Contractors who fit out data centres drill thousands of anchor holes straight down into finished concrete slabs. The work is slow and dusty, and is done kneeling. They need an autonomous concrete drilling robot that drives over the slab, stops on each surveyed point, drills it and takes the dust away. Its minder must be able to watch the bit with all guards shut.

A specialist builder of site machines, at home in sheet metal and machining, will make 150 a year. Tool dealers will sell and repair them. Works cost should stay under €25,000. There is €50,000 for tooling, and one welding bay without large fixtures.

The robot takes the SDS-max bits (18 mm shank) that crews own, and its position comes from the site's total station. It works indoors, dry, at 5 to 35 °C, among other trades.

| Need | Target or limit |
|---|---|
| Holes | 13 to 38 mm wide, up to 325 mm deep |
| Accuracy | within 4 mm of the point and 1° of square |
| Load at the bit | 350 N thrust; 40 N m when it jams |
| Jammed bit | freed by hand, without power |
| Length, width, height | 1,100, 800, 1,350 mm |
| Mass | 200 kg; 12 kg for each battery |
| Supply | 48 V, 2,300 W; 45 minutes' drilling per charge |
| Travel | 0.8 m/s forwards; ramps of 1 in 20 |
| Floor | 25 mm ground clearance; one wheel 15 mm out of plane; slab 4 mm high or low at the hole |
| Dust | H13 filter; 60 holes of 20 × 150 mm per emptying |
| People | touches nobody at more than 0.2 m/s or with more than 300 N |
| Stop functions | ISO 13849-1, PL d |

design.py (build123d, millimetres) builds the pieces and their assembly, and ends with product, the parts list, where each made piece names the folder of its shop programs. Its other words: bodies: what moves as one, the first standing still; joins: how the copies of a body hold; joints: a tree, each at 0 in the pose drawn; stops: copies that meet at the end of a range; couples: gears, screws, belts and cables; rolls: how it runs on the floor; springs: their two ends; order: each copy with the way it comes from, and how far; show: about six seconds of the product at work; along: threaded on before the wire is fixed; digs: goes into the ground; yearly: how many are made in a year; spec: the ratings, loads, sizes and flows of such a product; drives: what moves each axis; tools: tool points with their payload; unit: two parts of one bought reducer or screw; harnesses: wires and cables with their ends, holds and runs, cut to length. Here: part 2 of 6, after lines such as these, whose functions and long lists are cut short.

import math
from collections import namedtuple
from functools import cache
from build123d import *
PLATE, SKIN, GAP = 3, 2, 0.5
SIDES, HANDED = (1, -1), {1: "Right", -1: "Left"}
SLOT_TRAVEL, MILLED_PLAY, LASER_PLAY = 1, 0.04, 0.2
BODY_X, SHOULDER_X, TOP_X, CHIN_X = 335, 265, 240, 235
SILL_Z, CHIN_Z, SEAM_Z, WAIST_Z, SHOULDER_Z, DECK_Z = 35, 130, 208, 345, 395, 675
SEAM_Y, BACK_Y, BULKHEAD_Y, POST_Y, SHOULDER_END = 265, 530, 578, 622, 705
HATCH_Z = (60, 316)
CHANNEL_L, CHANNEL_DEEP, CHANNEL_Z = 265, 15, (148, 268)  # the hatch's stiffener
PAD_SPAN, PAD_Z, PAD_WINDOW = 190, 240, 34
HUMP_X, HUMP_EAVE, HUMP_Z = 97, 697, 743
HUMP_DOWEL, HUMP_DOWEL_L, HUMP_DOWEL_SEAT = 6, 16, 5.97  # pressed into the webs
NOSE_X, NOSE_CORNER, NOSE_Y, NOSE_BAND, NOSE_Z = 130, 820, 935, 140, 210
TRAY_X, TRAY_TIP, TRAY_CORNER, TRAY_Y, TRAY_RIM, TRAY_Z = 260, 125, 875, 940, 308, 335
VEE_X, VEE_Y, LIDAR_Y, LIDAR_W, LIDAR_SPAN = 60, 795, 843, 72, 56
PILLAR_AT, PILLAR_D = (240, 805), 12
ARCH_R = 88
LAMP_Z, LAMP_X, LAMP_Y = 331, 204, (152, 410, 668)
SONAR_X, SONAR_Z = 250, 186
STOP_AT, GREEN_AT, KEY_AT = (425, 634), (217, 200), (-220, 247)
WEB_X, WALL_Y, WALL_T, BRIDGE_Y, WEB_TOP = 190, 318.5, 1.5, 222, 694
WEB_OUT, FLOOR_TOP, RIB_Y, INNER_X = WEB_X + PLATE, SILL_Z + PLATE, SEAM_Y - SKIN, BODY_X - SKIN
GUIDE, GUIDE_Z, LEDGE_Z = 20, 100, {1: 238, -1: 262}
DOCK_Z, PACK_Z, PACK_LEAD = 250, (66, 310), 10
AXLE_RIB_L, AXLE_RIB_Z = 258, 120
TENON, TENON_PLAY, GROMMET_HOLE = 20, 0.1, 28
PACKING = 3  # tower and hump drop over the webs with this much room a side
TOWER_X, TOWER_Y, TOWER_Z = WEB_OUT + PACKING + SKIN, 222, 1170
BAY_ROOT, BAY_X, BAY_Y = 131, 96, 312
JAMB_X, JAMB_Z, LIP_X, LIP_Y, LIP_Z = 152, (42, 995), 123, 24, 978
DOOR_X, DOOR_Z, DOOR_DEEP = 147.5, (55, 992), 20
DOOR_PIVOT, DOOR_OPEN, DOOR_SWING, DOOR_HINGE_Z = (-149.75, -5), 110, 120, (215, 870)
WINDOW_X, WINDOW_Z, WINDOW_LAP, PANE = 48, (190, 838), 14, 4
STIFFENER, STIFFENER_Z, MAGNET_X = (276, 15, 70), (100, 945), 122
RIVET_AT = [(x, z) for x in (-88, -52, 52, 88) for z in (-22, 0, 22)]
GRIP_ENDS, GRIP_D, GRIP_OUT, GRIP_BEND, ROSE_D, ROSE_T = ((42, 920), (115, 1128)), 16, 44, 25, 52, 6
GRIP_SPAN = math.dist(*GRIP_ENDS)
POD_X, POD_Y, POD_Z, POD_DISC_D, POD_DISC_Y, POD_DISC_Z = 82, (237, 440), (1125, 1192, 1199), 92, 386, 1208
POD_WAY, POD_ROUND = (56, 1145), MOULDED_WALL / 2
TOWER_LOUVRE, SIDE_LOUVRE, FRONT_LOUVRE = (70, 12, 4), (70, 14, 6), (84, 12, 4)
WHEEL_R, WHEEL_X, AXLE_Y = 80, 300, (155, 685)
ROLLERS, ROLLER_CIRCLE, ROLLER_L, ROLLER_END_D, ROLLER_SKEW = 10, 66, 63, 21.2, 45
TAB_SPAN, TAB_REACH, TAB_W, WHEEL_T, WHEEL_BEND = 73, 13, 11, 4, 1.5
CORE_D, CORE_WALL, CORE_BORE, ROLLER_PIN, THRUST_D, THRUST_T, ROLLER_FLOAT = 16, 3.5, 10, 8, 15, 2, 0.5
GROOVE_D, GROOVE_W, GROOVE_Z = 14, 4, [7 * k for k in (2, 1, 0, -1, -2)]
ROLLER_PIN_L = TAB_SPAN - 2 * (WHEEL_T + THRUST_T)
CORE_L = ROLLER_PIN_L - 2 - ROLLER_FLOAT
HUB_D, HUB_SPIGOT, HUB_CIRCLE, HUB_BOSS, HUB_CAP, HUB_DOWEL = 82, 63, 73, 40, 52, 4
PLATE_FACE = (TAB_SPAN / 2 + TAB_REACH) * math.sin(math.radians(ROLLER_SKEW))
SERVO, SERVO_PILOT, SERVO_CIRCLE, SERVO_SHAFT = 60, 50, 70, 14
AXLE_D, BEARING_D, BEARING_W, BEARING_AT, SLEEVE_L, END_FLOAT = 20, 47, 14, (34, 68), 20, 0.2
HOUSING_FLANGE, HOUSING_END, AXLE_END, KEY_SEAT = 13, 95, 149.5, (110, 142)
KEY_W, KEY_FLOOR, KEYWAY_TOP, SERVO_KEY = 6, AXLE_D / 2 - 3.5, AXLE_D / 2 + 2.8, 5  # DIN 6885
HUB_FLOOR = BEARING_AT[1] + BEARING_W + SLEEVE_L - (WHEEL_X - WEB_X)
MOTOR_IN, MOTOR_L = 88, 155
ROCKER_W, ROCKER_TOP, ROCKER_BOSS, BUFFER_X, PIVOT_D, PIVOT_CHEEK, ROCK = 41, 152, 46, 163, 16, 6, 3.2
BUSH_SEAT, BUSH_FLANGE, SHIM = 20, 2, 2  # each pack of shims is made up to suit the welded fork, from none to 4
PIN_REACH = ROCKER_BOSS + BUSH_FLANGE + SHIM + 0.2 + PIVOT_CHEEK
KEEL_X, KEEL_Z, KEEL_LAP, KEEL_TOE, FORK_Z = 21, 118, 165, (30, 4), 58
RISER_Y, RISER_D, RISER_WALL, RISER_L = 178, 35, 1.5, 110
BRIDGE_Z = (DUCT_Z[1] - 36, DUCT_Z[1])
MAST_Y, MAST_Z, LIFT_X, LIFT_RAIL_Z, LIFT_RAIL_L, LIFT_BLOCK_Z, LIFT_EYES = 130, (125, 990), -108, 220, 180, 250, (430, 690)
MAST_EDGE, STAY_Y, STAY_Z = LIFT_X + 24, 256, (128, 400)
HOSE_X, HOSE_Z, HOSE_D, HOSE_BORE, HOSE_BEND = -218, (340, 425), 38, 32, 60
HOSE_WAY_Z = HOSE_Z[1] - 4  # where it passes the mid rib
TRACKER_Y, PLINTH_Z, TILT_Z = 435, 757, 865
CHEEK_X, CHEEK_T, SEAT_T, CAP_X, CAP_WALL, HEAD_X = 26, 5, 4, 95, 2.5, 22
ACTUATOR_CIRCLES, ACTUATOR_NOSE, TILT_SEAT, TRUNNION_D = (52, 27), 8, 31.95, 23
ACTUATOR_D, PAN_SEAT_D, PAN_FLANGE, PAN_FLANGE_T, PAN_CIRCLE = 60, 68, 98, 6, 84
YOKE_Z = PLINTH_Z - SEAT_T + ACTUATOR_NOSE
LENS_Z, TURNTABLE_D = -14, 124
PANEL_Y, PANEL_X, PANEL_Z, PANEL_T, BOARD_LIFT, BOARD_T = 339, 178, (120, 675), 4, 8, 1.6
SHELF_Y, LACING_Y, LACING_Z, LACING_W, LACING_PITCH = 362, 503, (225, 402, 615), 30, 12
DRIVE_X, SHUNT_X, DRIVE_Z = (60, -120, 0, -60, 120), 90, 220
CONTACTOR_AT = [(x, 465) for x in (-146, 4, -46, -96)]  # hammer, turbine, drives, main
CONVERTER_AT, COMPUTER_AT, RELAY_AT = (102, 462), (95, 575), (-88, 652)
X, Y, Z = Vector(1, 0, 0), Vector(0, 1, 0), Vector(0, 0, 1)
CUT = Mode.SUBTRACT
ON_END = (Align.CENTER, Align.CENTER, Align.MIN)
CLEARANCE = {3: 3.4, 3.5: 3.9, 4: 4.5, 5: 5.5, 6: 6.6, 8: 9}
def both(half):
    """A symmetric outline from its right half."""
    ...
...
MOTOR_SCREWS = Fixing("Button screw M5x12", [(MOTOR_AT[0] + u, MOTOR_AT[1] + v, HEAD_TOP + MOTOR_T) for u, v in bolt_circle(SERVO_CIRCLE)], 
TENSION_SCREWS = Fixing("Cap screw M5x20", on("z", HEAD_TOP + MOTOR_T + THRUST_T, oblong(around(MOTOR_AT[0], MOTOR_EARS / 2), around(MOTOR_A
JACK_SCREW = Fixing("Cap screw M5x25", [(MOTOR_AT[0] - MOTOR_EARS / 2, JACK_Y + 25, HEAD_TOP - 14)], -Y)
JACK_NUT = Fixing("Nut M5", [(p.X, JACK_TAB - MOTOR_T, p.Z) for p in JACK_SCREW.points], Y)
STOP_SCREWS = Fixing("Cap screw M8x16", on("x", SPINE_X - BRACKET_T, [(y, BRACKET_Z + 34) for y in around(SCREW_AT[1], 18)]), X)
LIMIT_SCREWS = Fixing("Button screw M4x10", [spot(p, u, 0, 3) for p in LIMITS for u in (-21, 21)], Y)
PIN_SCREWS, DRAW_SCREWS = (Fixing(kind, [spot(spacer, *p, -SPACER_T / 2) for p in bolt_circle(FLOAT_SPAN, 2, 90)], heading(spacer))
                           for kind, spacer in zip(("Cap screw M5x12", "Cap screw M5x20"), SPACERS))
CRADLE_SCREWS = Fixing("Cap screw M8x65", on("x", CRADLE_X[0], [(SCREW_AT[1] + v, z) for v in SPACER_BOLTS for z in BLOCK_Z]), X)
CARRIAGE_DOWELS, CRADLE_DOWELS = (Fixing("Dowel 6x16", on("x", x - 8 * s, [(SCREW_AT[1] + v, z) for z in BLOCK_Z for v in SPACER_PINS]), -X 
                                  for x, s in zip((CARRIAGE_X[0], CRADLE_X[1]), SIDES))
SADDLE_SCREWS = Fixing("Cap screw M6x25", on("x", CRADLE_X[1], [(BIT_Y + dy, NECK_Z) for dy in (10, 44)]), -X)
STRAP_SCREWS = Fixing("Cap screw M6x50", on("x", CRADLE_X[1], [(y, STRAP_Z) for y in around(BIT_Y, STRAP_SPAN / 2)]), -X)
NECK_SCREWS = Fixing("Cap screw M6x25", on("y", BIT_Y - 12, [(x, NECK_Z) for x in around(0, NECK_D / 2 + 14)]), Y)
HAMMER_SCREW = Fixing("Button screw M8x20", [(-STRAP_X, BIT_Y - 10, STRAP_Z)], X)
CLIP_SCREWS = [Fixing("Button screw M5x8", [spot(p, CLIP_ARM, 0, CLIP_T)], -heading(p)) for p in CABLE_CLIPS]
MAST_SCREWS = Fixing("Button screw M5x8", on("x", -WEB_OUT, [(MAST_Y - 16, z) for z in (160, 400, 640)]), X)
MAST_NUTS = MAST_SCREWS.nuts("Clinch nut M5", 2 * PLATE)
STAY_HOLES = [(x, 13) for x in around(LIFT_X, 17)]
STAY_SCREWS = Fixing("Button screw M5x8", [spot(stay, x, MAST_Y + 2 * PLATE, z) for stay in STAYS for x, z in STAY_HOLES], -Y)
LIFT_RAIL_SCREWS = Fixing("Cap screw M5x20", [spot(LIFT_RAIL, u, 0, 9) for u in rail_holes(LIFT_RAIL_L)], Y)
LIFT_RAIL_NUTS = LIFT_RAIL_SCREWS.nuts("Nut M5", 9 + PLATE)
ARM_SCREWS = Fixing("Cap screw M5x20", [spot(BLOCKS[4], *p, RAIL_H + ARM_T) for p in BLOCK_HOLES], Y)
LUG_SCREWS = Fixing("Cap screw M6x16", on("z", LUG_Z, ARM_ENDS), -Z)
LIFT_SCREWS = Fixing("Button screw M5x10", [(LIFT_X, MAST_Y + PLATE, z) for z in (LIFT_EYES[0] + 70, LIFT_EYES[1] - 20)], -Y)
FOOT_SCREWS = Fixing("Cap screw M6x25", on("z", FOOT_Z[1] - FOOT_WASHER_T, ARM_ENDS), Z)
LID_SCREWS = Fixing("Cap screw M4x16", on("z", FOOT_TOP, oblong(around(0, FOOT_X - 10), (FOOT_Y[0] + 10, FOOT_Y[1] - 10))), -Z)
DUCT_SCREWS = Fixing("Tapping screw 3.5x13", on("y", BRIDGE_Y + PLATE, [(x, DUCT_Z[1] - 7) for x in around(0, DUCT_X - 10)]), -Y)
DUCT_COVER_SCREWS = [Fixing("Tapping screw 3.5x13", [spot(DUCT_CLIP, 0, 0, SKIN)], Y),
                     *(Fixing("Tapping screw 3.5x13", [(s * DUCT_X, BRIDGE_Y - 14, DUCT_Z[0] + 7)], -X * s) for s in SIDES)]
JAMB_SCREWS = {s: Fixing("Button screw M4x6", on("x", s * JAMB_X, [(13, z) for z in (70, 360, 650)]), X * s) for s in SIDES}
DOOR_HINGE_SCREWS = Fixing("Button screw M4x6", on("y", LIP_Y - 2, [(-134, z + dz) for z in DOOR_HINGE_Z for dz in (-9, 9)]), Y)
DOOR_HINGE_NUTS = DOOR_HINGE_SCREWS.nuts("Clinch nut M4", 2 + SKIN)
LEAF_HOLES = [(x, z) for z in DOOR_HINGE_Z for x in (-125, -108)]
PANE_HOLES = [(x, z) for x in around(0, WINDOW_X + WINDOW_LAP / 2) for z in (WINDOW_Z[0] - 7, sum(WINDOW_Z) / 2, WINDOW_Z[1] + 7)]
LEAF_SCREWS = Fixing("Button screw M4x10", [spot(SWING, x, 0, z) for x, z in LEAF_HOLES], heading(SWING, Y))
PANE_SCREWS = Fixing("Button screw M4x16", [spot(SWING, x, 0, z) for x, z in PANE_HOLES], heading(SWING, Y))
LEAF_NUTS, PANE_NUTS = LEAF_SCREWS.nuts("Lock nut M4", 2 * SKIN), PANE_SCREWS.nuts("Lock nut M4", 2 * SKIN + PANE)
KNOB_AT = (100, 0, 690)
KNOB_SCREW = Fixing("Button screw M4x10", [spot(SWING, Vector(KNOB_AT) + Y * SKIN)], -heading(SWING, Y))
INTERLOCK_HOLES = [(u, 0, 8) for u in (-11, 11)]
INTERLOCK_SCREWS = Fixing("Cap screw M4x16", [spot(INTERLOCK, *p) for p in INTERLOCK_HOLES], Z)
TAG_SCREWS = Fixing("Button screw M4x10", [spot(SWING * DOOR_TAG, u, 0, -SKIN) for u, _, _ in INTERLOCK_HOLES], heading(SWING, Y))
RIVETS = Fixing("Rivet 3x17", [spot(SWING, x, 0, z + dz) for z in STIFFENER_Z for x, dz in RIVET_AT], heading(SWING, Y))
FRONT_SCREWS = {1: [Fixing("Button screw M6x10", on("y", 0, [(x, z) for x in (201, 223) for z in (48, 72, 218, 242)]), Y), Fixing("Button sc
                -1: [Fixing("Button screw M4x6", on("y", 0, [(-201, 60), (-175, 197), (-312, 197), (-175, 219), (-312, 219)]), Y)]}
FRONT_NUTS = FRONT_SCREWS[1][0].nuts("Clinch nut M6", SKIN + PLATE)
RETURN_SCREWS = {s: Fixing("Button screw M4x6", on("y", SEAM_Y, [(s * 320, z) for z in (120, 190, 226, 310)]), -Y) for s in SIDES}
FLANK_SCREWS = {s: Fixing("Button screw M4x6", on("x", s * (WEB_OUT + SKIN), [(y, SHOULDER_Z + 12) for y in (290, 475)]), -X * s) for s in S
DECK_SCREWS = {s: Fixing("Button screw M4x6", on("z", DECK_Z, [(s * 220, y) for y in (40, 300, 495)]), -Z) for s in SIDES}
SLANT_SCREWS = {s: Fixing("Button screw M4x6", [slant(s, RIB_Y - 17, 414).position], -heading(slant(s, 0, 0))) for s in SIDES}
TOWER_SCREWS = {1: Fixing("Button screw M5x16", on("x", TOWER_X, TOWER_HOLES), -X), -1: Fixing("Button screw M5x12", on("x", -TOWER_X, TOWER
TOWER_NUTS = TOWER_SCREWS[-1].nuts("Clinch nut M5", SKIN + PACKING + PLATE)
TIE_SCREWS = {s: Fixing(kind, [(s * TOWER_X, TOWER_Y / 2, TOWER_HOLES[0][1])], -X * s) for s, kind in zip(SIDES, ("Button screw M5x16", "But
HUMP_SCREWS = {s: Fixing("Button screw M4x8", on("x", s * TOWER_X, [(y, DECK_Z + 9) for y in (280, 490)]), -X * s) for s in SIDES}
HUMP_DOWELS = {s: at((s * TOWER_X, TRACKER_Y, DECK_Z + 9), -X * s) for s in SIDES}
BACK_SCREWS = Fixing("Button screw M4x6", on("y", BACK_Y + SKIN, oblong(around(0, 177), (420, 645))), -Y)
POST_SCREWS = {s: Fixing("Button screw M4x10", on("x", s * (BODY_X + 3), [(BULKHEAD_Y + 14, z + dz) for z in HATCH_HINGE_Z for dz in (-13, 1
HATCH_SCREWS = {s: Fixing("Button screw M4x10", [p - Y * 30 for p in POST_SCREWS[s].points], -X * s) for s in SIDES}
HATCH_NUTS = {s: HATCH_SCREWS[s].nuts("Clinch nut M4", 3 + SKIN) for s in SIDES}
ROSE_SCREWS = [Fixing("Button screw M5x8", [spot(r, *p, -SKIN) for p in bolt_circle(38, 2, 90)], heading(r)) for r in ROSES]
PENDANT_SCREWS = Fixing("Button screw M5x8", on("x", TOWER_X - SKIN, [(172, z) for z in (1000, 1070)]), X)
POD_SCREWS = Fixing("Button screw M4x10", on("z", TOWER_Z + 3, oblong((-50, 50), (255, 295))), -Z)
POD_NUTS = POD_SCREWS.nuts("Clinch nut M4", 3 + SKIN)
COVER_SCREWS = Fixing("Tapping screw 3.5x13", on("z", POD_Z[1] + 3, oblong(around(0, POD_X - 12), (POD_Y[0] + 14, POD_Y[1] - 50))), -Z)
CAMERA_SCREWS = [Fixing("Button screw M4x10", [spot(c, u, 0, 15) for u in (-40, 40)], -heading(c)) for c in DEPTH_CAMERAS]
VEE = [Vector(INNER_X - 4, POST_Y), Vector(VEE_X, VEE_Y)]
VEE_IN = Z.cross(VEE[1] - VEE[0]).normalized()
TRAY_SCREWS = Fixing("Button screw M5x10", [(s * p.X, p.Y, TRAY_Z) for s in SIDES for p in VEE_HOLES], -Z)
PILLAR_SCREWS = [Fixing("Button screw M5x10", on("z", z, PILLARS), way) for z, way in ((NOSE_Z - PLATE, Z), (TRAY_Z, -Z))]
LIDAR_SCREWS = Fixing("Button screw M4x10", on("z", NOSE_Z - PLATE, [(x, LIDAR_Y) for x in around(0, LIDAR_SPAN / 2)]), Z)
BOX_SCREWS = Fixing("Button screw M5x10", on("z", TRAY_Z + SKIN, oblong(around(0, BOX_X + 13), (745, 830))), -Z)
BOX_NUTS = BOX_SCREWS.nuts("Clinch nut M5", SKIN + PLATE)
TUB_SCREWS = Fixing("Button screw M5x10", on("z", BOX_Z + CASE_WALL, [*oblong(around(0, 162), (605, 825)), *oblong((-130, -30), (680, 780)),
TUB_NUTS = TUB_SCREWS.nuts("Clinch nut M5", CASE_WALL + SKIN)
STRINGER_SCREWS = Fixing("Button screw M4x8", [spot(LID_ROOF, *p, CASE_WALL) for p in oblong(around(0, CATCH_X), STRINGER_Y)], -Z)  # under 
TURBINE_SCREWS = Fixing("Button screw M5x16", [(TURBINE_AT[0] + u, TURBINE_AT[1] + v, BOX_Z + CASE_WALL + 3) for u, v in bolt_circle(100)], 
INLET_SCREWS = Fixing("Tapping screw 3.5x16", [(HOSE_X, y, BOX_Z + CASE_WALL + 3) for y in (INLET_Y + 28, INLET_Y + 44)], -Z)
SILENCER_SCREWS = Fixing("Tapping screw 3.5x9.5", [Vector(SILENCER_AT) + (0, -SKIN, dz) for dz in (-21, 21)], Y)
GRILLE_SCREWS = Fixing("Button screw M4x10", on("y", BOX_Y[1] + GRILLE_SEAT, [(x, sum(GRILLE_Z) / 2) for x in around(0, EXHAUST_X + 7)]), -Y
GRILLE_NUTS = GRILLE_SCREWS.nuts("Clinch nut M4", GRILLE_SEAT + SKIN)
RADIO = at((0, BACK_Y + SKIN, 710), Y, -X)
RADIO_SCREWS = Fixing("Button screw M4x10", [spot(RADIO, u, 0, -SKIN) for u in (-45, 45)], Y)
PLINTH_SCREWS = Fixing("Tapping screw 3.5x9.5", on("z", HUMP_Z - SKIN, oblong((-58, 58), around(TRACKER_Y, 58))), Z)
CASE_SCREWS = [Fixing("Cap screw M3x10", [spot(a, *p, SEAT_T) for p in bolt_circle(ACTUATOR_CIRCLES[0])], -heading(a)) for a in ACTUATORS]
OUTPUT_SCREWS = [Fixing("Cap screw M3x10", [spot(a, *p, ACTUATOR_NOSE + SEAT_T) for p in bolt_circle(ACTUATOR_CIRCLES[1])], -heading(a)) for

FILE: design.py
# Dowels fix each joint from the prism's head down to the webs, so that no screw's friction holds the calibration
CASE_DOWELS = [Fixing("Dowel 3x8", [spot(a, *p, -SEAT_T) for p in bolt_circle(ACTUATOR_CIRCLES[0], count, 0)], -heading(a)) for a, count in zip(ACTUATORS, (1, 2))]
OUTPUT_DOWELS = [Fixing("Dowel 3x8", [spot(a, *p, ACTUATOR_NOSE - SEAT_T) for p in bolt_circle(ACTUATOR_CIRCLES[1], 2, 0)], -heading(a)) for a in ACTUATORS]
SEAT_DOWELS = Fixing("Dowel 3x8", [(u, TRACKER_Y + v, HUMP_Z + PAN_FLANGE_T) for u, v in bolt_circle(PAN_CIRCLE, 2, 0)], Z)
SEAT_SCREWS = Fixing("Button screw M4x8", [(u, TRACKER_Y + v, HUMP_Z - SKIN) for u, v in bolt_circle(PAN_CIRCLE)], Z)
CHEEK_SCREWS = Fixing("Tapping screw 3.5x13", on("x", -CHEEK_X - CHEEK_T, [(y, YOKE_Z + 6) for y in around(TRACKER_Y, 25)]), X)
CAP_POSTS, POST_X = [(-48, 0), (48, 0)], CHEEK_X + 10
CAP_SCREWS = {s: Fixing("Tapping screw 3.5x9.5", [spot(TILT, s * (POST_X + CAP_WALL), *p) for p in CAP_POSTS], -X * s) for s in SIDES}
HEAD_COVER_SCREWS = Fixing("Tapping screw 3.5x13", [spot(TILT, -HEAD_X, *p) for p in ((0, 86), (-54, -40), (80, -76))], X)
OPTIC_SCREWS = Fixing("Cap screw M3x10", [spot(TILT, HEAD_X - SEAT_T - 3, 52, LENS_Z + dz) for dz in (-21, 21)], X)
OPTIC_NUTS = OPTIC_SCREWS.nuts("Nut M3", SEAT_T + 3)
PRISM_HOLES = [(u, 14) for u in (-12, 12)]
PRISM_SCREWS = Fixing("Tapping screw 3.5x13", [spot(PRISM, *p, 4) for p in PRISM_HOLES], -heading(PRISM))
DAMPERS = oblong(around(0, PANEL_X - 14), (PANEL_Z[0] + 14, PANEL_Z[1] - 25))
DAMPER_NUTS = Fixing("Clinch nut M6", on("y", WALL_Y, DAMPERS), Y)
PANEL_SCREWS = Fixing("Button screw M6x10", on("y", PANEL_Y, DAMPERS), -Y)
DRIVE_EAR, CONTACTOR_EAR, CONVERTER_EAR, COMPUTER_EAR, RELAY_EAR = (0, 56), (0, 30), (62, 0), (72, 0), (56, 0)
UNIT_EARS = [*((panel(x, DRIVE_Z), DRIVE_EAR) for x in (*DRIVE_X, SHUNT_X)), *((panel(*p), CONTACTOR_EAR) for p in CONTACTOR_AT),
             (panel(*CONVERTER_AT), CONVERTER_EAR), (panel(*COMPUTER_AT), COMPUTER_EAR), (panel(*RELAY_AT), RELAY_EAR)]
UNIT_SCREWS = Fixing("Button screw M4x8", [spot(place, s * u, s * v, 3) for place, (u, v) in UNIT_EARS for s in SIDES], -Y)
BOARD_SCREWS = Fixing("Cap screw M3x6", [p + Y * (BOARD_LIFT + BOARD_T) for p in BOARD_POSTS], -Y)
DOCK_SCREWS = [Fixing("Button screw M4x10", [spot(d, u, 0, -PLATE) for u in (-32, 32)], heading(d)) for d in DOCKS]
SENSOR_SCREWS = [Fixing("Button screw M4x6", [spot(p, 0, v, 3) for v in (-21, 21)], -heading(p)) for p in HOLE_CAMERAS]


# ---------------------------------------------------------------- Chassis: welded steel plate

def web(side):
    with BuildPart() as part:
        outline = [(5, FLOOR_TOP), (BULKHEAD_Y, FLOOR_TOP), (BULKHEAD_Y, 392), (BACK_Y, 392), (BACK_Y, WEB_TOP), (5, WEB_TOP)]
        inner, outer = side * WEB_X, side * WEB_OUT
        folded(PLATE, -X * side, on("x", outer, outline), wall("z", (outer, BACK_Y), (side * 166, BACK_Y), 408, 660))
        tenons(f"web {side}")
        slots("bay wall slot", "bridge", "lacing bar", "deck strip", "mast stay", f"mid rib {side}")
        prism("x", oblong((340, 485), (430, 650)), inner, outer, CUT, r=20)  # with the housing off, a hand reaches fuses and plugs through here
        for zs in ((280, 395), (465, 655)):
            prism("x", oblong((28, 82), zs), inner, outer, CUT, r=15)
        prism("x", oblong(around(PACK_Y, 22), around(DOCK_Z, 12)), inner, outer, CUT, r=2)
        bore([(inner, AXLE_Y[0], WHEEL_R)], X * side, SERVO_PILOT + GAP, PLATE)
        bore([HUMP_DOWELS[side].position], -X * side, HUMP_DOWEL_SEAT, HUMP_DOWEL_L)
        ways(f"{HANDED[side]} web")
        n = SIDES.index(side)
        clear(HOUSING_SCREWS[n], DOCK_SCREWS[n], TOWER_SCREWS[side], TIE_SCREWS[side], SPINE_SCREWS if side > 0 else MAST_SCREWS)
        tap(FLANK_SCREWS[side], HUMP_SCREWS[side], BACK_SCREWS, SENSOR_SCREWS[n])
        if side > 0:
            ream_and_slot(SPINE_DOWELS, play=LASER_PLAY)  # the play lets the spine lean 0.02 degrees
        else:
            tap(CLIP_SCREWS[0])
            clinch(TOWER_NUTS)
            prism("x", oblong((RISER_Y - 26, RISER_Y + 38), (HOSE_Z[0] - 26, HOSE_Z[0] + 44)), inner, outer, CUT, r=12)
    return part.part


def make_right_web():
    return web(1)


def make_left_web():
    return web(-1)


def make_floor():
    with BuildPart() as part:
        sills = [wall("y", (s * BODY_X, SILL_Z), (s * BODY_X, HATCH_Z[0] - 2), SEAM_Y + 1, BULKHEAD_Y - 1) for s in SIDES]
        half = [(300, RIB_Y - PLATE), (300, SEAM_Y + 1), (BODY_X, SEAM_Y + 1), (BODY_X, BULKHEAD_Y - 1), (320, BULKHEAD_Y - 1), (320, BULKHEAD_Y + PLATE)]
        folded(PLATE, Z, on("z", SILL_Z, both(half)), *sills)
        for s in SIDES:
            block((s * 210, s * 310), (285, 558), (SILL_Z, FLOOR_TOP), CUT, r=20)
            slots(f"web {s}")
    return part.part


def make_bay_wall():
    """Keeps the drill bay's dust from the electrics."""
    with BuildPart() as part:
        prism("y", both([(WEB_X, FLOOR_TOP), (WEB_X, WEB_TOP), (HUMP_X, HUMP_Z - 4)]), WALL_Y, WALL_Y + WALL_T)
        tenons("bay wall")
        ways("Bay wall")
        clinch(DAMPER_NUTS)
    return part.part


def make_wall_seal():
    """Closes the slit between the bay wall and the hump; drawn squeezed."""
    with BuildPart() as part:
        top = both([(WEB_X, hump_z(WEB_X) - SKIN), (HUMP_X - 1, HUMP_Z - SKIN)])
        prism("y", top + [(x, z - 14) for x, z in reversed(top)], WALL_Y - 10, WALL_Y)
    return part.part


def make_bulkhead():
    with BuildPart() as part:
        half = [(326, FLOOR_TOP), (326, 62), (INNER_X, 62), (INNER_X, WAIST_Z - 3), (SHOULDER_X - 3, 392), (WEB_X, 392), (WEB_X, TRAY_Z - PLATE)]
        folded(PLATE, Y, on("y", BULKHEAD_Y, both(half)), *(wall("z", (s * INNER_X, BULKHEAD_Y), (s * INNER_X, BULKHEAD_Y + 23), 62, 312) for s in SIDES))
        prism("y", oblong((-165, 165), (NOSE_Z, 400)), *IN_BULKHEAD, CUT, r=15)
        slots("web 1", "web -1", "pack guide", "nose deck")
        ways("Bulkhead")
        tap(*POST_SCREWS.values())
    return part.part


def front_rib(side):
    with BuildPart() as part:
        jamb = JAMB_X + SKIN
        outline = [(jamb, FLOOR_TOP), *((p.X, p.Y) for p in RIB_CHIN), (RIB_CHIN[1].X, 232), (236, 232), (236, DECK_Z - 5), (jamb, DECK_Z - 5)]
        sensor_tab = wall("y", *((side * p.X, p.Y) for p in around(DROP_AT, CHIN_WAY * 17)), SKIN, 41)
        folded(PLATE, Y, on("y", SKIN, [(side * x, z) for x, z in outline]), wall("z", (side * jamb, SKIN), (side * jamb, 22), FLOOR_TOP, DECK_Z - 5), sensor_tab)
        sensor = DROP_SENSORS[SIDES.index(side)]
        bore([sensor.position], -heading(sensor), 18.5, PLATE)
        slots(f"web {side}")
        for zs in ((365, 500), (520, 655)):
            prism("y", oblong((side * 200, side * 226), zs), SKIN, SKIN + PLATE, CUT, r=8)
        bore([(side * LAMP_X, SKIN, LAMP_Z)], Y, 24, PLATE)
        bore([(side * SONAR_X, SKIN, SONAR_Z)], Y, 34, PLATE)
        if side < 0:
            prism("y", oblong((-240, KEY_AT[0] + 20), around(KEY_AT[1], 20)), SKIN, SKIN + PLATE, CUT)
        else:
            clinch(FRONT_NUTS)
        tap(*FRONT_SCREWS[side], JAMB_SCREWS[side])
    return part.part


def make_right_front_rib():
    return front_rib(1)


def make_left_front_rib():
    return front_rib(-1)


def mirrored(shape):
    with BuildPart() as part:
        mirror(shape, about=Plane.YZ)
    return part.part


def mid_rib(side):
    with BuildPart() as part:
        edge = [(slant_x(z) - SKIN - 0.01, z) for z in (SHOULDER_Z - 2, 400, 430, DECK_Z - 5)]
        outline = [(WEB_OUT, FLOOR_TOP), (330, FLOOR_TOP), (330, WAIST_Z - 1), edge[0], edge[3], (WEB_OUT, DECK_Z - 5)]
        folded(PLATE, -Y, *sided(side, on("y", RIB_Y, outline), wall("y", edge[1], edge[2], RIB_Y, RIB_Y - 28)))
        for x, zs in ((298, (115, 220)), (255, (278, 365))):
            prism("y", oblong((side * 210, side * x), zs), RIB_Y - PLATE, RIB_Y, CUT, r=10)
        if side < 0:
            prism("y", oblong(around(HOSE_X, HOSE_D / 2 + 2), around(HOSE_WAY_Z, HOSE_D / 2 + 7)), RIB_Y - PLATE, RIB_Y, CUT, r=20)
        tenons(f"mid rib {side}")
        slots("pack guide")
        ways(f"{HANDED[side]} mid rib")
        tap(RETURN_SCREWS[side], SLANT_SCREWS[side])
    return part.part


def make_right_mid_rib():
    return mid_rib(1)


def make_left_mid_rib():
    return mid_rib(-1)


def make_deck_strip():
    with BuildPart() as part:
        block((WEB_OUT, TOP_X - 4), (SKIN + 1, BACK_Y - 1), (DECK_Z - SKIN - PLATE, DECK_Z - SKIN))
        tenons("deck strip")
        bore([GREENS[0].position], -Z, 26, 6)
        tap(DECK_SCREWS[1])
    return part.part


def make_bridge():
    """Ties the webs together behind the drill and carries the dust duct."""
    with BuildPart() as part:
        block(around(0, WEB_X), (BRIDGE_Y, BRIDGE_Y + PLATE), BRIDGE_Z)
        tenons("bridge")
        bore(DUCT_SCREWS.points, -Y, 4.8, PLATE)  # oversize, to centre the duct on the riser
    return part.part


def make_lacing_bar():
    """The harnesses of the electrics bay are tied through its slots."""
    with BuildPart() as part:
        block(around(0, WEB_X), around(0, LACING_W / 2), (-PLATE, 0))
        with GridLocations(LACING_PITCH, 0, 30, 1):
            Box(6, 10, 2 * PLATE, mode=CUT)
        tenons("lacing bar")
    return part.part


def make_axle_rib():
    """One above and one below each front drive; they lead the wheel's overhung load into the front and mid ribs."""
    with BuildPart() as part:
        block(around(0, LACING_W / 2), (0, AXLE_RIB_L), (0, PLATE))
    return part.part


def make_pack_guide():
    """A ledge with a flared mouth. The upper two carry the pack's shoulders; the lower two steer its body and bar a pack that is upside down."""
    with BuildPart() as part:
        end, relief = INNER_X - WEB_OUT - 1, 112
        prism("z", [(6, 0), (relief, 0), (relief, 4), (end, 4), (end, GUIDE - 8), (end - 20, GUIDE), (6, GUIDE)], *around(0, PLATE / 2))
        tenons("pack guide")
    return part.part


def make_mast_stay():
    """Keeps the mast from twisting under the foot's rail."""
    with BuildPart() as part:
        front, start = MAST_Y + PLATE, 2 * LIFT_X - MAST_EDGE
        plan = [(-WEB_X, front), (MAST_EDGE, front), (MAST_EDGE, front + 18), (12 - WEB_X, STAY_Y), (-WEB_X, STAY_Y)]
        folded(PLATE, Z, on("z", -PLATE, plan), on("y", front, oblong((start, MAST_EDGE), (-PLATE, 22))))
        tenons("mast stay")
        bore(on("y", front, STAY_HOLES), Y, CLEARANCE[5], PLATE)
    return part.part


def make_nose_deck():
    with BuildPart() as part:
        start = Vector(NOSE_X, NOSE_Y) - NOSE_OUT * SKIN
        corner = start + NOSE_EDGE * ((INNER_X - start.X) / NOSE_EDGE.X)
        tip = start + NOSE_EDGE * ((NOSE_Y - SKIN - start.Y) / NOSE_EDGE.Y)
        half = [(325, BULKHEAD_Y + PLATE), (325, POST_Y - 8), (INNER_X, POST_Y - 8), (corner.X, corner.Y), (tip.X, tip.Y)]
        prism("z", both(half), NOSE_Z - PLATE, NOSE_Z, r=3)
        for s in SIDES:
            block(around(s * (WEB_X - MOTOR_IN), SERVO / 2 + 10), around(AXLE_Y[1], SERVO / 2 + 4), IN_DECK, CUT, r=6)
        tenons("nose deck")
        slots("pivot cheek", "vee wall")
        clear(PILLAR_SCREWS[0], LIDAR_SCREWS)
        bore([TOW_RING.position], -Z, CLEARANCE[8], PLATE)
        bore([spot(LIDAR, *LIDAR_SUPPLY)], -Z, 16, PLATE)
        ways("Nose deck")
    return part.part


def make_nose():
    with BuildPart() as part:
        drop = NOSE_BAND - SILL_Z
        tip, corner = Vector(NOSE_X, NOSE_Y, NOSE_BAND), Vector(BODY_X, NOSE_CORNER, NOSE_BAND)
        keel = tip - (Y + NOSE_OUT) * (drop / (1 + NOSE_OUT.Y)) - Z * drop
        right = [wall("z", (NOSE_X, NOSE_Y), (BODY_X, NOSE_CORNER), NOSE_BAND, NOSE_Z),
                 on("x", BODY_X, [(NOSE_CORNER, NOSE_BAND), (NOSE_CORNER, NOSE_Z), (POST_Y + GAP, NOSE_Z), (POST_Y + GAP, 110), (765, 110)]),
                 [tip + NOSE_EDGE * 1.5, corner - NOSE_EDGE * 4, keel + NOSE_EDGE * 135, keel + NOSE_EDGE * 1.5]]
        folded(SKIN, -Y, wall("z", (-NOSE_X, NOSE_Y), (NOSE_X, NOSE_Y), NOSE_BAND, NOSE_Z), both([tuple(tip - X * 1.5), tuple(keel - X * 1.5)]),
               *([(s * p.X, p.Y, p.Z) for p in face] for s in SIDES for face in right))
        for s in SIDES:
            bore([(s * BODY_X, AXLE_Y[1], WHEEL_R)], -X * s, 2 * ARCH_R, SKIN)
        for place in SONARS[2:] + DROP_SENSORS[2:]:
            bore([place.position], -heading(place), 18.5, SKIN)
        clinch(CHIN_NUTS)
    return part.part


def make_vee_wall():
    """Closes the body behind the lidar's field of view and carries the tray."""
    with BuildPart() as part:
        top = TRAY_Z - PLATE
        roots = [VEE[0] + (VEE[1] - VEE[0]) * share + Z * top for share in (0.5, 0.95)]
        right = [wall("z", *((p.X, p.Y) for p in VEE), NOSE_Z, top), roots + [p + VEE_IN * 28 for p in reversed(roots)]]
        folded(PLATE, -Y, wall("z", (-VEE_X, VEE_Y), (VEE_X, VEE_Y), NOSE_Z, top), *([(s * p.X, p.Y, p.Z) for p in face] for s in SIDES for face in right))
        tenons("vee wall")
        ways("Vee wall")
        tap(TRAY_SCREWS)
    return part.part


def make_pivot_cheek():
    """About the rocker's pin; it hangs from the nose deck, halved into the two keels."""
    low, lap, top = (z - WHEEL_R for z in (FORK_Z, KEEL_LAP, IN_DECK[0]))
    with BuildPart() as part:
        prism("y", both([(KEEL_X + 7, low), (56, top - 12), (56, top)]), *around(0, PIVOT_CHEEK / 2))
        bore([(0, -PIVOT_CHEEK / 2, 0)], Y, PIVOT_D, PIVOT_CHEEK)
        prism("y", oblong(around(0, KEEL_X - 10), (55, 105)), -PIVOT_CHEEK, PIVOT_CHEEK, CUT, r=10)
        for s in SIDES:
            block(around(s * KEEL_X, PLATE / 2 + TENON_PLAY), around(0, PIVOT_CHEEK), (lap, top), CUT)
        tenons("pivot cheek")
    return part.part


def make_fork_keel():
    """Two of them box the pivot cheeks over the rocker, and lead a bump on the nose wheels into floor and deck along their planes."""
    (near, far), root, top = around(AXLE_Y[1], PIN_REACH), IN_BULKHEAD[1], IN_DECK[0]
    tip, sole = root - KEEL_TOE[0], SILL_Z - KEEL_TOE[1]
    toe = [(root, SILL_Z), (tip, SILL_Z), (tip + KEEL_TOE[1], sole), (root, sole)]  # welded under the floor
    with BuildPart() as part:
        prism("x", [*toe, (near, FORK_Z), (near, KEEL_Z), (far, KEEL_Z), (far, FORK_Z), (far + 8, FORK_Z), (far + 22, KEEL_Z - 10), (far + 22, KEEL_Z + 20),
                    (far + 10, top), (root, top)], *around(0, PLATE / 2))
        for cheek in TENONS["pivot cheek"][0]:
            block(around(0, PLATE), around(cheek.position.Y, PIVOT_CHEEK / 2 + TENON_PLAY), (SILL_Z, KEEL_LAP), CUT)
        for ys, low in (((root + 12, near - 12), KEEL_Z + 10), (around(AXLE_Y[1], 32), KEEL_Z + 22)):
            prism("x", oblong(ys, (low, top - 14)), -PLATE, PLATE, CUT, r=10)
    return part.part


def make_rocker_cheek():
    with BuildPart() as part:
        prism("y", both([(WEB_OUT, -41), (WEB_OUT, 60), (140, 60), (100, 32)]), -PLATE / 2, PLATE / 2)
        bore([(0, -PLATE, 0)], Y, 32.2, 2 * PLATE)
        bore([(x, -PLATE, -4) for x in (-140, -75, 75, 140)], Y, 40, 2 * PLATE)
    return part.part


def make_rocker_end():
    """About the rocker's pin: the plate that a drive bolts to, with a tab for the buffer."""
    with BuildPart() as part:
        top = ROCKER_TOP - WHEEL_R
        folded(PLATE, -X, wall("y", (WEB_OUT, -41), (WEB_OUT, top), -ROCKER_W, ROCKER_W), wall("y", (WEB_OUT, top), (BUFFER_X - 20, top), -ROCKER_W, ROCKER_W))
        bore([(WEB_X, 0, 0)], X, SERVO_PILOT + GAP, PLATE)
        bore(on("x", WEB_X, bolt_circle(SERVO_CIRCLE)), X, CLEARANCE[5], PLATE)
        bore([(BUFFER_X, 0, top)], -Z, CLEARANCE[8], PLATE)
    return part.part


def tube_profile(d, inside, start, end, lead=0.5):
    r, ri = d / 2, inside / 2
    return [(ri, start + lead), (ri + lead, start), (r - lead, start), (r, start + lead), (r, end - lead), (r - lead, end), (ri + lead, end), (ri, end - lead)]


def revolved(profile):
    with BuildPart() as part:
        turned(profile)
    return part.part


def ring(d, inside, length):
    return revolved(oblong((inside / 2, d / 2), (0, length)))

def make_rocker_boss(inside=BUSH_SEAT):
    mouth = BUSH_SEAT / 2 + 0.5
    half = [(inside / 2, ROCKER_BOSS - mouth + inside / 2), (mouth, ROCKER_BOSS), (15.5, ROCKER_BOSS), (16, ROCKER_BOSS - 0.5)]
    return revolved([*half, *((r, -z) for r, z in reversed(half))])


def make_rocker_pin():
    r, end = PIVOT_D / 2 - 0.025, PIN_REACH + SHIM
    return revolved([(0, -PIN_REACH - 4), (10.5, -PIN_REACH - 4), (11, -PIN_REACH - 3.5), (11, -PIN_REACH), (r, -PIN_REACH), (r, end + 0.1), (7.6, end + 0.1),
                     (7.6, end + 1.2), (r, end + 1.2), (r, end + 4), (r - 1, end + 5), (0, end + 5)])  # groove for a DIN 471 ring


# ---------------------------------------------------------------- Wheels

def make_bearing_housing():
    """Seats for the gearbox pilot, a DIN 472 ring, a 25 x 40 lip seal and two 6204 bearings, whose standing outer rings slide in (H7)"""
    seat, shoulder, groove = BEARING_D / 2, BEARING_AT[1] + BEARING_W, BEARING_AT[0] - END_FLOAT
    with BuildPart() as part:
        turned([(25.5, PLATE), (39.5, PLATE), (40, PLATE + 0.5), (40, HOUSING_FLANGE), (28, HOUSING_FLANGE), (28, HOUSING_END - 1), (27, HOUSING_END), (20.5, HOUSING_END),
                (20, HOUSING_END - 1), (20, shoulder), (seat, shoulder), (seat, groove), (24.75, groove), (24.75, groove - 1.85), (seat, groove - 1.85),
                (seat, groove - 6), (seat + 0.5, groove - 8), (seat + 0.5, 7), (SERVO_PILOT / 2, 7), (SERVO_PILOT / 2, PLATE + 0.5)])
        bore(on("z", PLATE, bolt_circle(SERVO_CIRCLE)), Z, CLEARANCE[5], HOUSING_FLANGE)
    return part.part


SOCKET_D, SOCKET_AT, SOCKET_SLOT, SERVO_KEY_AT = 27, (7.5, 31), 30.5, (9, 29)


def key_seat(width, stretch, floor, height, mode):
    """The shape of a DIN 6885 A key along z, on the +x side."""
    with BuildSketch(Plane.YZ.offset(floor)) as section:
        with Locations((0, sum(stretch) / 2)):
            SlotOverall(stretch[1] - stretch[0], width, rotation=90)
    extrude(section.sketch, amount=height, mode=mode)


def make_axle():
    """Its slotted socket takes the keyed gearbox shaft, with 1 or more clear of key, shaft and pilot, so thrust goes into the bearings"""
    journal, r, socket = AXLE_D / 2 + 0.004, AXLE_D / 2 - 0.015, SERVO_SHAFT / 2  # k5 for the bearings, a slip fit for the hub
    step = BEARING_AT[1] + BEARING_W
    with BuildPart() as part:
        turned([(0, SOCKET_AT[1]), (socket, SOCKET_AT[1]), (socket, SOCKET_AT[0] + 0.5), (socket + 0.5, SOCKET_AT[0]), (SOCKET_D / 2, SOCKET_AT[0]), (SOCKET_D / 2, BEARING_AT[0]),
                (journal, BEARING_AT[0]), (journal, step), (r, step + 1), (r, AXLE_END - 1), (r - 1, AXLE_END), (0, AXLE_END)])
        thread([(0, 0, AXLE_END)], -Z, 8, 20)
        key_seat(KEY_W, KEY_SEAT, KEY_FLOOR, r, CUT)
        key_seat(SERVO_KEY, (0, SOCKET_SLOT), SERVO_KEY, r, CUT)
    return part.part


def make_axle_sleeve():
    return revolved(tube_profile(25, AXLE_D + 0.1, 0, SLEEVE_L, 0.3))


def make_hub():
    seat, spigot, r, floor = PLATE_FACE - WHEEL_T, HUB_SPIGOT / 2 - 0.1, AXLE_D / 2, HUB_FLOOR
    with BuildPart() as part:
        turned([(r, floor + 0.5), (r + 0.5, floor), (29, floor), (29, -PLATE_FACE), (spigot, -PLATE_FACE), (spigot, -seat), (HUB_D / 2, -seat), (HUB_D / 2, seat), (spigot, seat),
                (spigot, PLATE_FACE), (16, PLATE_FACE), (16, HUB_BOSS - 1), (15, HUB_BOSS), (r, HUB_BOSS)])
        block((0, KEYWAY_TOP), around(0, KEY_W / 2), (floor, HUB_BOSS), CUT)
        for face in SIDES:
            thread(on("z", face * seat, bolt_circle(HUB_CIRCLE)), -Z * face, 4, 10)
            bore([(HUB_CIRCLE / 2, 0, face * seat)], -Z * face, HUB_DOWEL, 8)
    return part.part


def make_hub_cap():
    """The axle screw clamps the hub through it."""
    hole = CLEARANCE[8] / 2
    return revolved([(16.1, PLATE_FACE + GAP), (22, PLATE_FACE + GAP), (22, HUB_CAP - 3), (19, HUB_CAP), (hole, HUB_CAP), (hole, HUB_BOSS), (16.1, HUB_BOSS)])


def wheel_plate(hand):
    """A lobed disc, clocked by a dowel; each lobe ends in a tab folded square to its roller, nearly 4 inside the tread."""
    with BuildPart() as part:
        disc, tabs, half = [], [], TAB_W / 2
        fold = (TAB_SPAN / 2 - TAB_REACH) * math.cos(math.radians(ROLLER_SKEW))
        inner, outer = around(ROLLER_CIRCLE, half)
        neck, relief, reliefs = fold - 4.3, 2.8, []
        lobe = [(inner + 1, -13), (outer - 3, -8), (outer + 1.5, -3.5), (outer + 3, 7), (outer, neck), (outer, fold), (inner, fold), (inner, neck), (inner - relief, neck), (inner - relief, 23)]
        end = [(half * math.cos(a), half * math.sin(a)) for a in (math.radians(30 * k) for k in range(7))]
        for k in range(ROLLERS)[::hand]:
            turn = Rot(0, 0, 360 / ROLLERS * (k + 0.5))
            disc += [spot(turn, u, hand * v, PLATE_FACE) for u, v in lobe]
            reliefs.append(spot(turn, inner - relief / 2, hand * neck, PLATE_FACE))
            tab = roller_place(hand, k) * Pos(0, 0, TAB_SPAN / 2)
            tabs.append((tab, [spot(tab, u, hand * v, 0) for u, v in [(half, -TAB_REACH), *end, (-half, -TAB_REACH)]]))
        folded(WHEEL_T, -Z, disc, *(outline for _, outline in tabs), bend=WHEEL_BEND)
        bore(reliefs, -Z, relief, WHEEL_T)
        for tab, _ in tabs:
            bore([tab.position], -heading(tab), CLEARANCE[5], WHEEL_T)
        bore([(0, 0, PLATE_FACE)], -Z, HUB_SPIGOT, WHEEL_T)
        bore(on("z", PLATE_FACE, bolt_circle(HUB_CIRCLE)), -Z, CLEARANCE[4], WHEEL_T)
        bore([(HUB_CIRCLE / 2, 0, PLATE_FACE)], -Z, HUB_DOWEL, WHEEL_T)
    return part.part


def make_right_hand_plate():
    return wheel_plate(1)


def make_left_hand_plate():
    return wheel_plate(-1)


def core_grooves(mode):
    for z in GROOVE_Z:
        turned(oblong((GROOVE_D / 2, CORE_D / 2), around(z, GROOVE_W / 2)), mode)


def make_roller():
    """The barrel keeps the wheel's outline round; its lips reach over the thrust washers and keep grit from the bushes."""
    half, end, lip = ROLLER_L / 2, ROLLER_END_D / 2, THRUST_D / 2 + 0.2
    mouth = [(end, half), (lip, half), (lip, CORE_L / 2), (CORE_D / 2, CORE_L / 2)]
    with BuildPart() as part:
        with BuildSketch(Plane.XZ):
            with BuildLine():
                ThreePointArc((end, -half), (WHEEL_R - ROLLER_CIRCLE, 0), (end, half))
                Polyline(*mouth, *((r, -z) for r, z in reversed(mouth)))
            make_face()
        revolve(axis=Axis.Z)
        core_grooves(Mode.ADD)
    return part.part


def make_roller_core():
    """The tread is moulded into its grooves, whose flanks bear 2.2 MPa at the 530 N peak along the roller"""
    with BuildPart() as part:
        turned(oblong((CORE_BORE / 2, CORE_D / 2), around(0, CORE_L / 2)))
        core_grooves(CUT)
    return part.part


def make_roller_axle():
    """Clamped between two tabs, it sets the roller's end float by its own length"""
    with BuildPart() as part:
        Cylinder(ROLLER_PIN / 2, ROLLER_PIN_L)
        for s in SIDES:
            thread([(0, 0, s * ROLLER_PIN_L / 2)], -Z * s, 5, 12)
    return part.part


# ---------------------------------------------------------------- Covers

COVER_EDGE = JAMB_X + SKIN + 0.3


def sided(side, *faces):
    return [[(side * p.X, p.Y, p.Z) for p in face] for face in faces]


def fender(side):
    with BuildPart() as part:
        top = SEAM_Z - GAP
        folded(SKIN, Y, *sided(side, on("y", 0, [(COVER_EDGE, SILL_Z), (CHIN_X, SILL_Z), (BODY_X - 6, CHIN_Z), (BODY_X, CHIN_Z), (BODY_X, top), (COVER_EDGE, top)]),
                               on("x", BODY_X, [(0, CHIN_Z), (AXLE_Y[0], CHIN_Z), (AXLE_Y[0], 40), (SEAM_Y, 40), (SEAM_Y, top), (0, top)]),
                               wall("z", (BODY_X, SEAM_Y), (308, SEAM_Y), 100, top)))
        bore([(side * BODY_X, AXLE_Y[0], WHEEL_R)], -X * side, 2 * ARCH_R, SKIN)
        bore([(side * SONAR_X, 0, SONAR_Z)], Y, 18.5, SKIN)
        clear(*FRONT_SCREWS[side], RETURN_SCREWS[side])
    return part.part


def make_right_fender():
    return fender(1)


def make_left_fender():
    return fender(-1)


def corner_cover(side, louvred):
    with BuildPart() as part:
        low, waist, shoulder = SEAM_Z + GAP, (BODY_X, WAIST_Z), (SHOULDER_X, SHOULDER_Z)
        folded(SKIN, Y, *sided(side, on("y", 0, [(COVER_EDGE, low), (BODY_X, low), waist, shoulder, (TOP_X, DECK_Z), (COVER_EDGE, DECK_Z)]),
                               wall("y", (BODY_X, low), waist, 0, SEAM_Y), wall("y", waist, shoulder, SKIN + GAP, SEAM_Y),
                               wall("z", (BODY_X, SEAM_Y), (308, SEAM_Y), low, WAIST_Z - 7)))
        bore([(side * LAMP_X, 0, LAMP_Z)], Y, 10.5, SKIN)
        bore([(side * BODY_X, LAMP_Y[0], LAMP_Z)], -X * side, 10.5, SKIN)
        if side < 0:
            bore([KEY_SWITCH.position], Y, 22.3, SKIN)
        clear(*FRONT_SCREWS[side], RETURN_SCREWS[side])
        if louvred:
            louvres(FRONT_LOUVRES[side], FRONT_LOUVRE)
    return part.part


def make_right_corner_cover(louvred=True):
    return corner_cover(1, louvred)


def make_left_corner_cover(louvred=True):
    return corner_cover(-1, louvred)


@cache
def make_right_flank():
    """Hinge post, lamp band, shoulder and the roof of the battery bay."""
    with BuildPart() as part:
        start, end, band = SEAM_Y + 1.5, SHOULDER_END - SKIN - GAP, HATCH_Z[1] + 1.5
        side = [(start, band), (BULKHEAD_Y, band), (BULKHEAD_Y, SILL_Z), (POST_Y, SILL_Z), (POST_Y, 303), (SHOULDER_END, 303), (SHOULDER_END, WAIST_Z), (start, WAIST_Z)]
        cap = [(BODY_X, 303), (BODY_X, WAIST_Z - 5), (BODY_X - 6, WAIST_Z - 5), (BODY_X - 6, WAIST_Z + 4), (SHOULDER_X, SHOULDER_Z), (WEB_OUT, SHOULDER_Z), (WEB_OUT, TRAY_Z + 1), (TRAY_X + 1, TRAY_Z + 1), (TRAY_X + 1, 303)]
        root = (WEB_OUT + SKIN, SHOULDER_Z)
        folded(SKIN, -X, on("x", BODY_X, side), wall("y", (BODY_X, WAIST_Z), (SHOULDER_X, SHOULDER_Z), start, end), wall("y", (SHOULDER_X, SHOULDER_Z), root, start, end),
               wall("y", root, (root[0], SHOULDER_Z + 22), start, BACK_Y - 8), on("y", SHOULDER_END, cap))
        bore([(BODY_X, AXLE_Y[1], WHEEL_R)], -X, 2 * ARCH_R, SKIN)
        bore([(BODY_X, y, LAMP_Z) for y in LAMP_Y[1:]], -X, 10.5, SKIN)
        clear(FLANK_SCREWS[1], POST_SCREWS[1])
    return part.part


def make_left_flank():
    return mirrored(make_right_flank())


@cache
def make_right_hatch():
    with BuildPart() as part:
        prism("x", oblong((SEAM_Y + 1.5, BULKHEAD_Y - 2), HATCH_Z), INNER_X, BODY_X, r=2)
        bore([LATCHES[0].position], -X, 16.5, SKIN)
        clinch(HATCH_NUTS[1])
    return part.part


def make_left_hatch():
    return mirrored(make_right_hatch())


def make_hatch_stiffener():
    """A channel that closes to a box on the hatch, so that the pack's pads, which reach through it, don't twist the free corner open"""
    low, high = (z - PAD_Z for z in CHANNEL_Z)
    ends = around(0, CHANNEL_L / 2)
    with BuildPart() as part:
        folded(SKIN, -Z, wall("x", (low, CHANNEL_DEEP), (high, CHANNEL_DEEP), *ends), *(wall("x", (v, CHANNEL_DEEP), (v, 0), *ends) for v in (low, high)))
        for u in around(0, PAD_SPAN / 2):
            block(around(u, PAD_WINDOW / 2), around(0, PAD_WINDOW / 2), (0, CHANNEL_DEEP), CUT, r=3)
    return part.part


def upper_housing(side, louvred):
    with BuildPart() as part:
        low, eave = SHOULDER_Z + 0.8, (TOP_X, DECK_Z)
        folded(SKIN, -X * side, *sided(side, wall("y", (slant_x(low), low), eave, SKIN + GAP, BACK_Y - 0.3), wall("y", eave, (WEB_OUT + 0.3, DECK_Z), SKIN + GAP, BACK_Y - 0.3)))
        stop = slant(side, *STOP_AT)
        bore([stop.position], -heading(stop), 22.3, SKIN)  # IEC 60947-5-1 D22
        bore([(side * GREEN_AT[0], GREEN_AT[1], DECK_Z)], -Z, 16.5, SKIN)
        clear(DECK_SCREWS[side], SLANT_SCREWS[side])
        if louvred:
            louvres(SIDE_LOUVRES[side], SIDE_LOUVRE)
    return part.part


def make_right_housing(louvred=True):
    return upper_housing(1, louvred)


def make_left_housing(louvred=True):
    return upper_housing(-1, louvred)


def make_hump():
    with BuildPart() as part:
        start, notch, end = TOWER_Y + GAP, BAY_Y - 6, BACK_Y - 0.3
        slope = [Vector(x, y, hump_z(x)) for x, y in ((TOWER_X, start), (BAY_ROOT - 2, start), (HUMP_X + 2, notch), (HUMP_X, notch), (HUMP_X, end), (TOWER_X, end))]
        skirt = wall("y", (TOWER_X, HUMP_EAVE), (TOWER_X, DECK_Z + GAP), start, end)
        folded(SKIN, -Z, wall("y", (-HUMP_X, HUMP_Z), (HUMP_X, HUMP_Z), notch, end), *sided(1, slope, skirt), *sided(-1, slope, skirt))
        bore([(0, TRACKER_Y, HUMP_Z)], -Z, 66, SKIN)
        clear(PLINTH_SCREWS, SEAT_SCREWS, *HUMP_SCREWS.values())
        ream_and_slot(SEAT_DOWELS)
        bore([HUMP_DOWELS[1].position], -X, HUMP_DOWEL, 2 * TOWER_X)
    return part.part


def make_packing_strip():
    """Slid in from behind between a web and the hump and tower once these are on, so that their screws bear on metal.
    The right one is the datum; the left is cut from sheet of 2 to 4 to suit the weldment"""
    with BuildPart() as part:
        prism("x", oblong((8, BACK_Y - 2), (DECK_Z, WEB_TOP)), *around(0, PACKING / 2), r=5)
        holes = [*TOWER_SCREWS[1].points, *TIE_SCREWS[1].points, *HUMP_SCREWS[1].points, HUMP_DOWELS[1].position]
        bore([(-PACKING, p.Y, p.Z) for p in holes], X, HUMP_DOWEL + 1, 2 * PACKING)
    return part.part


def make_back_panel():
    with BuildPart() as part:
        low = SHOULDER_Z + GAP
        prism("y", both([(WEB_X - 1, TRAY_Z - PLATE), (WEB_X - 1, low), (SHOULDER_X, low), (TOP_X, DECK_Z), (TOWER_X, DECK_Z), (TOWER_X, HUMP_EAVE), (HUMP_X, HUMP_Z)]), BACK_Y, BACK_Y + SKIN)
        bore([(HOSE_X, BACK_Y, HOSE_Z[1])], Y, HOSE_D + 4, SKIN)
        bore([RADIO.position], -Y, 26, SKIN)
        clear(BACK_SCREWS, RADIO_SCREWS)
    return part.part


def make_tray():
    with BuildPart() as part:
        half = [(WEB_X - 1, BACK_Y + 3), (WEB_X - 1, BULKHEAD_Y + 5), (TRAY_X, BULKHEAD_Y + 5), (TRAY_X, TRAY_CORNER), (TRAY_TIP, TRAY_Y)]
        edge = [Vector(TRAY_X, SHOULDER_END), Vector(half[3]), Vector(half[4]), Vector(66, TRAY_Y)]
        rims = []
        for a, b in zip(edge, edge[1:]):
            gap = (b - a).normalized() * 2.5
            rims.append(wall("z", tuple(a + gap)[:2], tuple(b - gap)[:2], TRAY_RIM, TRAY_Z))
        folded(PLATE, -Z, on("z", TRAY_Z, both(half)), *sided(1, *rims), *sided(-1, *rims))
        ways("Tray")
        clear(TRAY_SCREWS, PILLAR_SCREWS[1], CAMERA_SCREWS[0])
        clinch(BOX_NUTS)
    return part.part


def make_pillar():
    height = TRAY_Z - PLATE - NOSE_Z
    with BuildPart() as part:
        Cylinder(PILLAR_D / 2, height, align=ON_END)
        thread([(0, 0, 0)], Z, 5, 10)
        thread([(0, 0, height)], -Z, 5, 10)
    return part.part


# ---------------------------------------------------------------- Tower and door

EAVE_Z = TOWER_Z - SKIN


def make_tower_shell(louvred=True):
    with BuildPart() as part:
        front = both([(COVER_EDGE, JAMB_Z[1] + SKIN + 0.3), (COVER_EDGE, DECK_Z), (TOWER_X, DECK_Z), (TOWER_X, EAVE_Z)])
        folded(SKIN, Y, on("y", 0, front), *(wall("z", (s * TOWER_X, 0), (s * TOWER_X, TOWER_Y), DECK_Z, EAVE_Z) for s in SIDES))
        clear(*TOWER_SCREWS.values(), *TIE_SCREWS.values(), *ROSE_SCREWS, PENDANT_SCREWS)
        if louvred:
            louvres(TOWER_LOUVRES, TOWER_LOUVRE)
    return part.part


def make_tower_back():
    """Its bay makes room for the hammer's motor."""
    with BuildPart() as part:
        feet = [Vector(BAY_X, BAY_Y, HUMP_Z + 1), Vector(BAY_ROOT, TOWER_Y, hump_z(BAY_ROOT) + 2), Vector(TOWER_X - SKIN, TOWER_Y, HUMP_EAVE - 1)]
        facets = [[a, b, Vector(b.X, b.Y, EAVE_Z), Vector(a.X, a.Y, EAVE_Z)] for a, b in zip(feet, feet[1:])]
        folded(SKIN, -Y, wall("z", (-BAY_X, BAY_Y), (BAY_X, BAY_Y), HUMP_Z + 1, EAVE_Z), *sided(1, *facets), *sided(-1, *facets))
        bore(on("y", BAY_Y, [POD_WAY]), -Y, 30, SKIN)  # wider than the pod's hole, so the lead only touches plastic
    return part.part


def make_tower_roof():
    with BuildPart() as part:
        prism("z", both([(TOWER_X, 0), (TOWER_X, TOWER_Y), (BAY_ROOT, TOWER_Y), (BAY_X, BAY_Y)]), EAVE_Z, TOWER_Z, r=4)
        clinch(POD_NUTS)
    return part.part


def make_door_frame():
    with BuildPart() as part:
        low, top = JAMB_Z
        narrow, (tab_low, tab_high), upper = 10 - JAMB_X, around(DOOR_HINGE_Z[0], 22), DOOR_HINGE_Z[1] - 22
        hinge_side = [(-JAMB_X, top), (-JAMB_X, low), (narrow, low), (narrow, tab_low), (-LIP_X, tab_low), (-LIP_X, tab_high), (narrow, tab_high), (narrow, upper), (-LIP_X, upper), (-LIP_X, LIP_Z)]
        folded(SKIN, Y, on("y", LIP_Y, [(LIP_X, LIP_Z), (LIP_X, low), (JAMB_X, low), (JAMB_X, top), *hinge_side]),
               *(wall("z", (s * JAMB_X, LIP_Y), (s * JAMB_X, 0), low, top - SKIN) for s in SIDES), wall("x", (LIP_Y, top), (0, top), SKIN - JAMB_X, JAMB_X - SKIN),
               *(wall("y", (s * JAMB_X, low), (s * LIP_X, low), 0, LIP_Y - 2 * SKIN - 1) for s in SIDES))
        clear(*JAMB_SCREWS.values())
        clinch(DOOR_HINGE_NUTS)
    return part.part


def make_door():
    """Drawn shut."""
    with BuildPart() as part:
        low, top = DOOR_Z[0] + 2 * SKIN, DOOR_Z[1] - 2 * SKIN
        breaks = [low, *(z for hinge in DOOR_HINGE_Z for z in around(hinge, 22)), top]
        folded(SKIN, Y, on("y", 0, oblong(around(0, DOOR_X), DOOR_Z)), wall("z", (DOOR_X, 0), (DOOR_X, DOOR_DEEP), low, top),
               *(wall("z", (-DOOR_X, 0), (-DOOR_X, DOOR_DEEP), a, b) for a, b in zip(breaks[::2], breaks[1::2])),
               *(wall("x", (0, z), (DOOR_DEEP, z), *around(0, DOOR_X - 2 * SKIN)) for z in DOOR_Z))
        prism("y", oblong(around(0, WINDOW_X), WINDOW_Z), 0, SKIN, CUT, r=4)
        bore([*on("y", 0, LEAF_HOLES + PANE_HOLES), KNOB_AT], Y, CLEARANCE[4], SKIN)
        bore([spot(DOOR_TAG, u, 0, 0) for u, _, _ in INTERLOCK_HOLES], -Y, CLEARANCE[4], SKIN)
        bore([(x, 0, z + dz) for z in STIFFENER_Z for x, dz in RIVET_AT], Y, RIVETS.d + 0.1, SKIN)
    return part.part


PANE_EDGE = oblong(around(0, WINDOW_X + WINDOW_LAP), (WINDOW_Z[0] - WINDOW_LAP, WINDOW_Z[1] + WINDOW_LAP))


def make_window():
    with BuildPart() as part:
        prism("y", PANE_EDGE, SKIN, SKIN + PANE, r=6)
        bore(on("y", SKIN, PANE_HOLES), Y, 5.5, PANE)
    return part.part


def make_window_frame():
    with BuildPart() as part:
        prism("y", PANE_EDGE, SKIN + PANE, 2 * SKIN + PANE, r=6)
        prism("y", oblong(around(0, WINDOW_X), WINDOW_Z), 0, DOOR_DEEP, CUT, r=4)
        bore(on("y", 0, PANE_HOLES), Y, CLEARANCE[4], DOOR_DEEP)
    return part.part


def make_stiffener():
    with BuildPart() as part:
        Box(*STIFFENER)
        Box(STIFFENER[0], STIFFENER[1] - 2 * SKIN, STIFFENER[2] - 2 * SKIN, mode=CUT)
        bore(on("y", -STIFFENER[1] / 2, RIVET_AT), Y, RIVETS.d + 0.1, STIFFENER[1])
    return part.part


def make_handle():
    with BuildPart() as part:
        piped([(0, 0, 0), (0, 0, GRIP_OUT), (GRIP_SPAN, 0, GRIP_OUT), (GRIP_SPAN, 0, 0)], GRIP_BEND, GRIP_D, GRIP_D - 2 * SKIN)
    return part.part


def make_rose():
    with BuildPart() as part:
        Cylinder(ROSE_D / 2, ROSE_T, align=ON_END)
        Hole(4.5)  # vents the tube for welding
        thread(on("z", 0, bolt_circle(38, 2, 90)), Z, 5, ROSE_T)
    return part.part


def pod_plan(inset, start):
    x, end = POD_X - inset, POD_Y[1] - inset
    return both([(x, start + inset), (x, end - 10), (x - 10, end)])
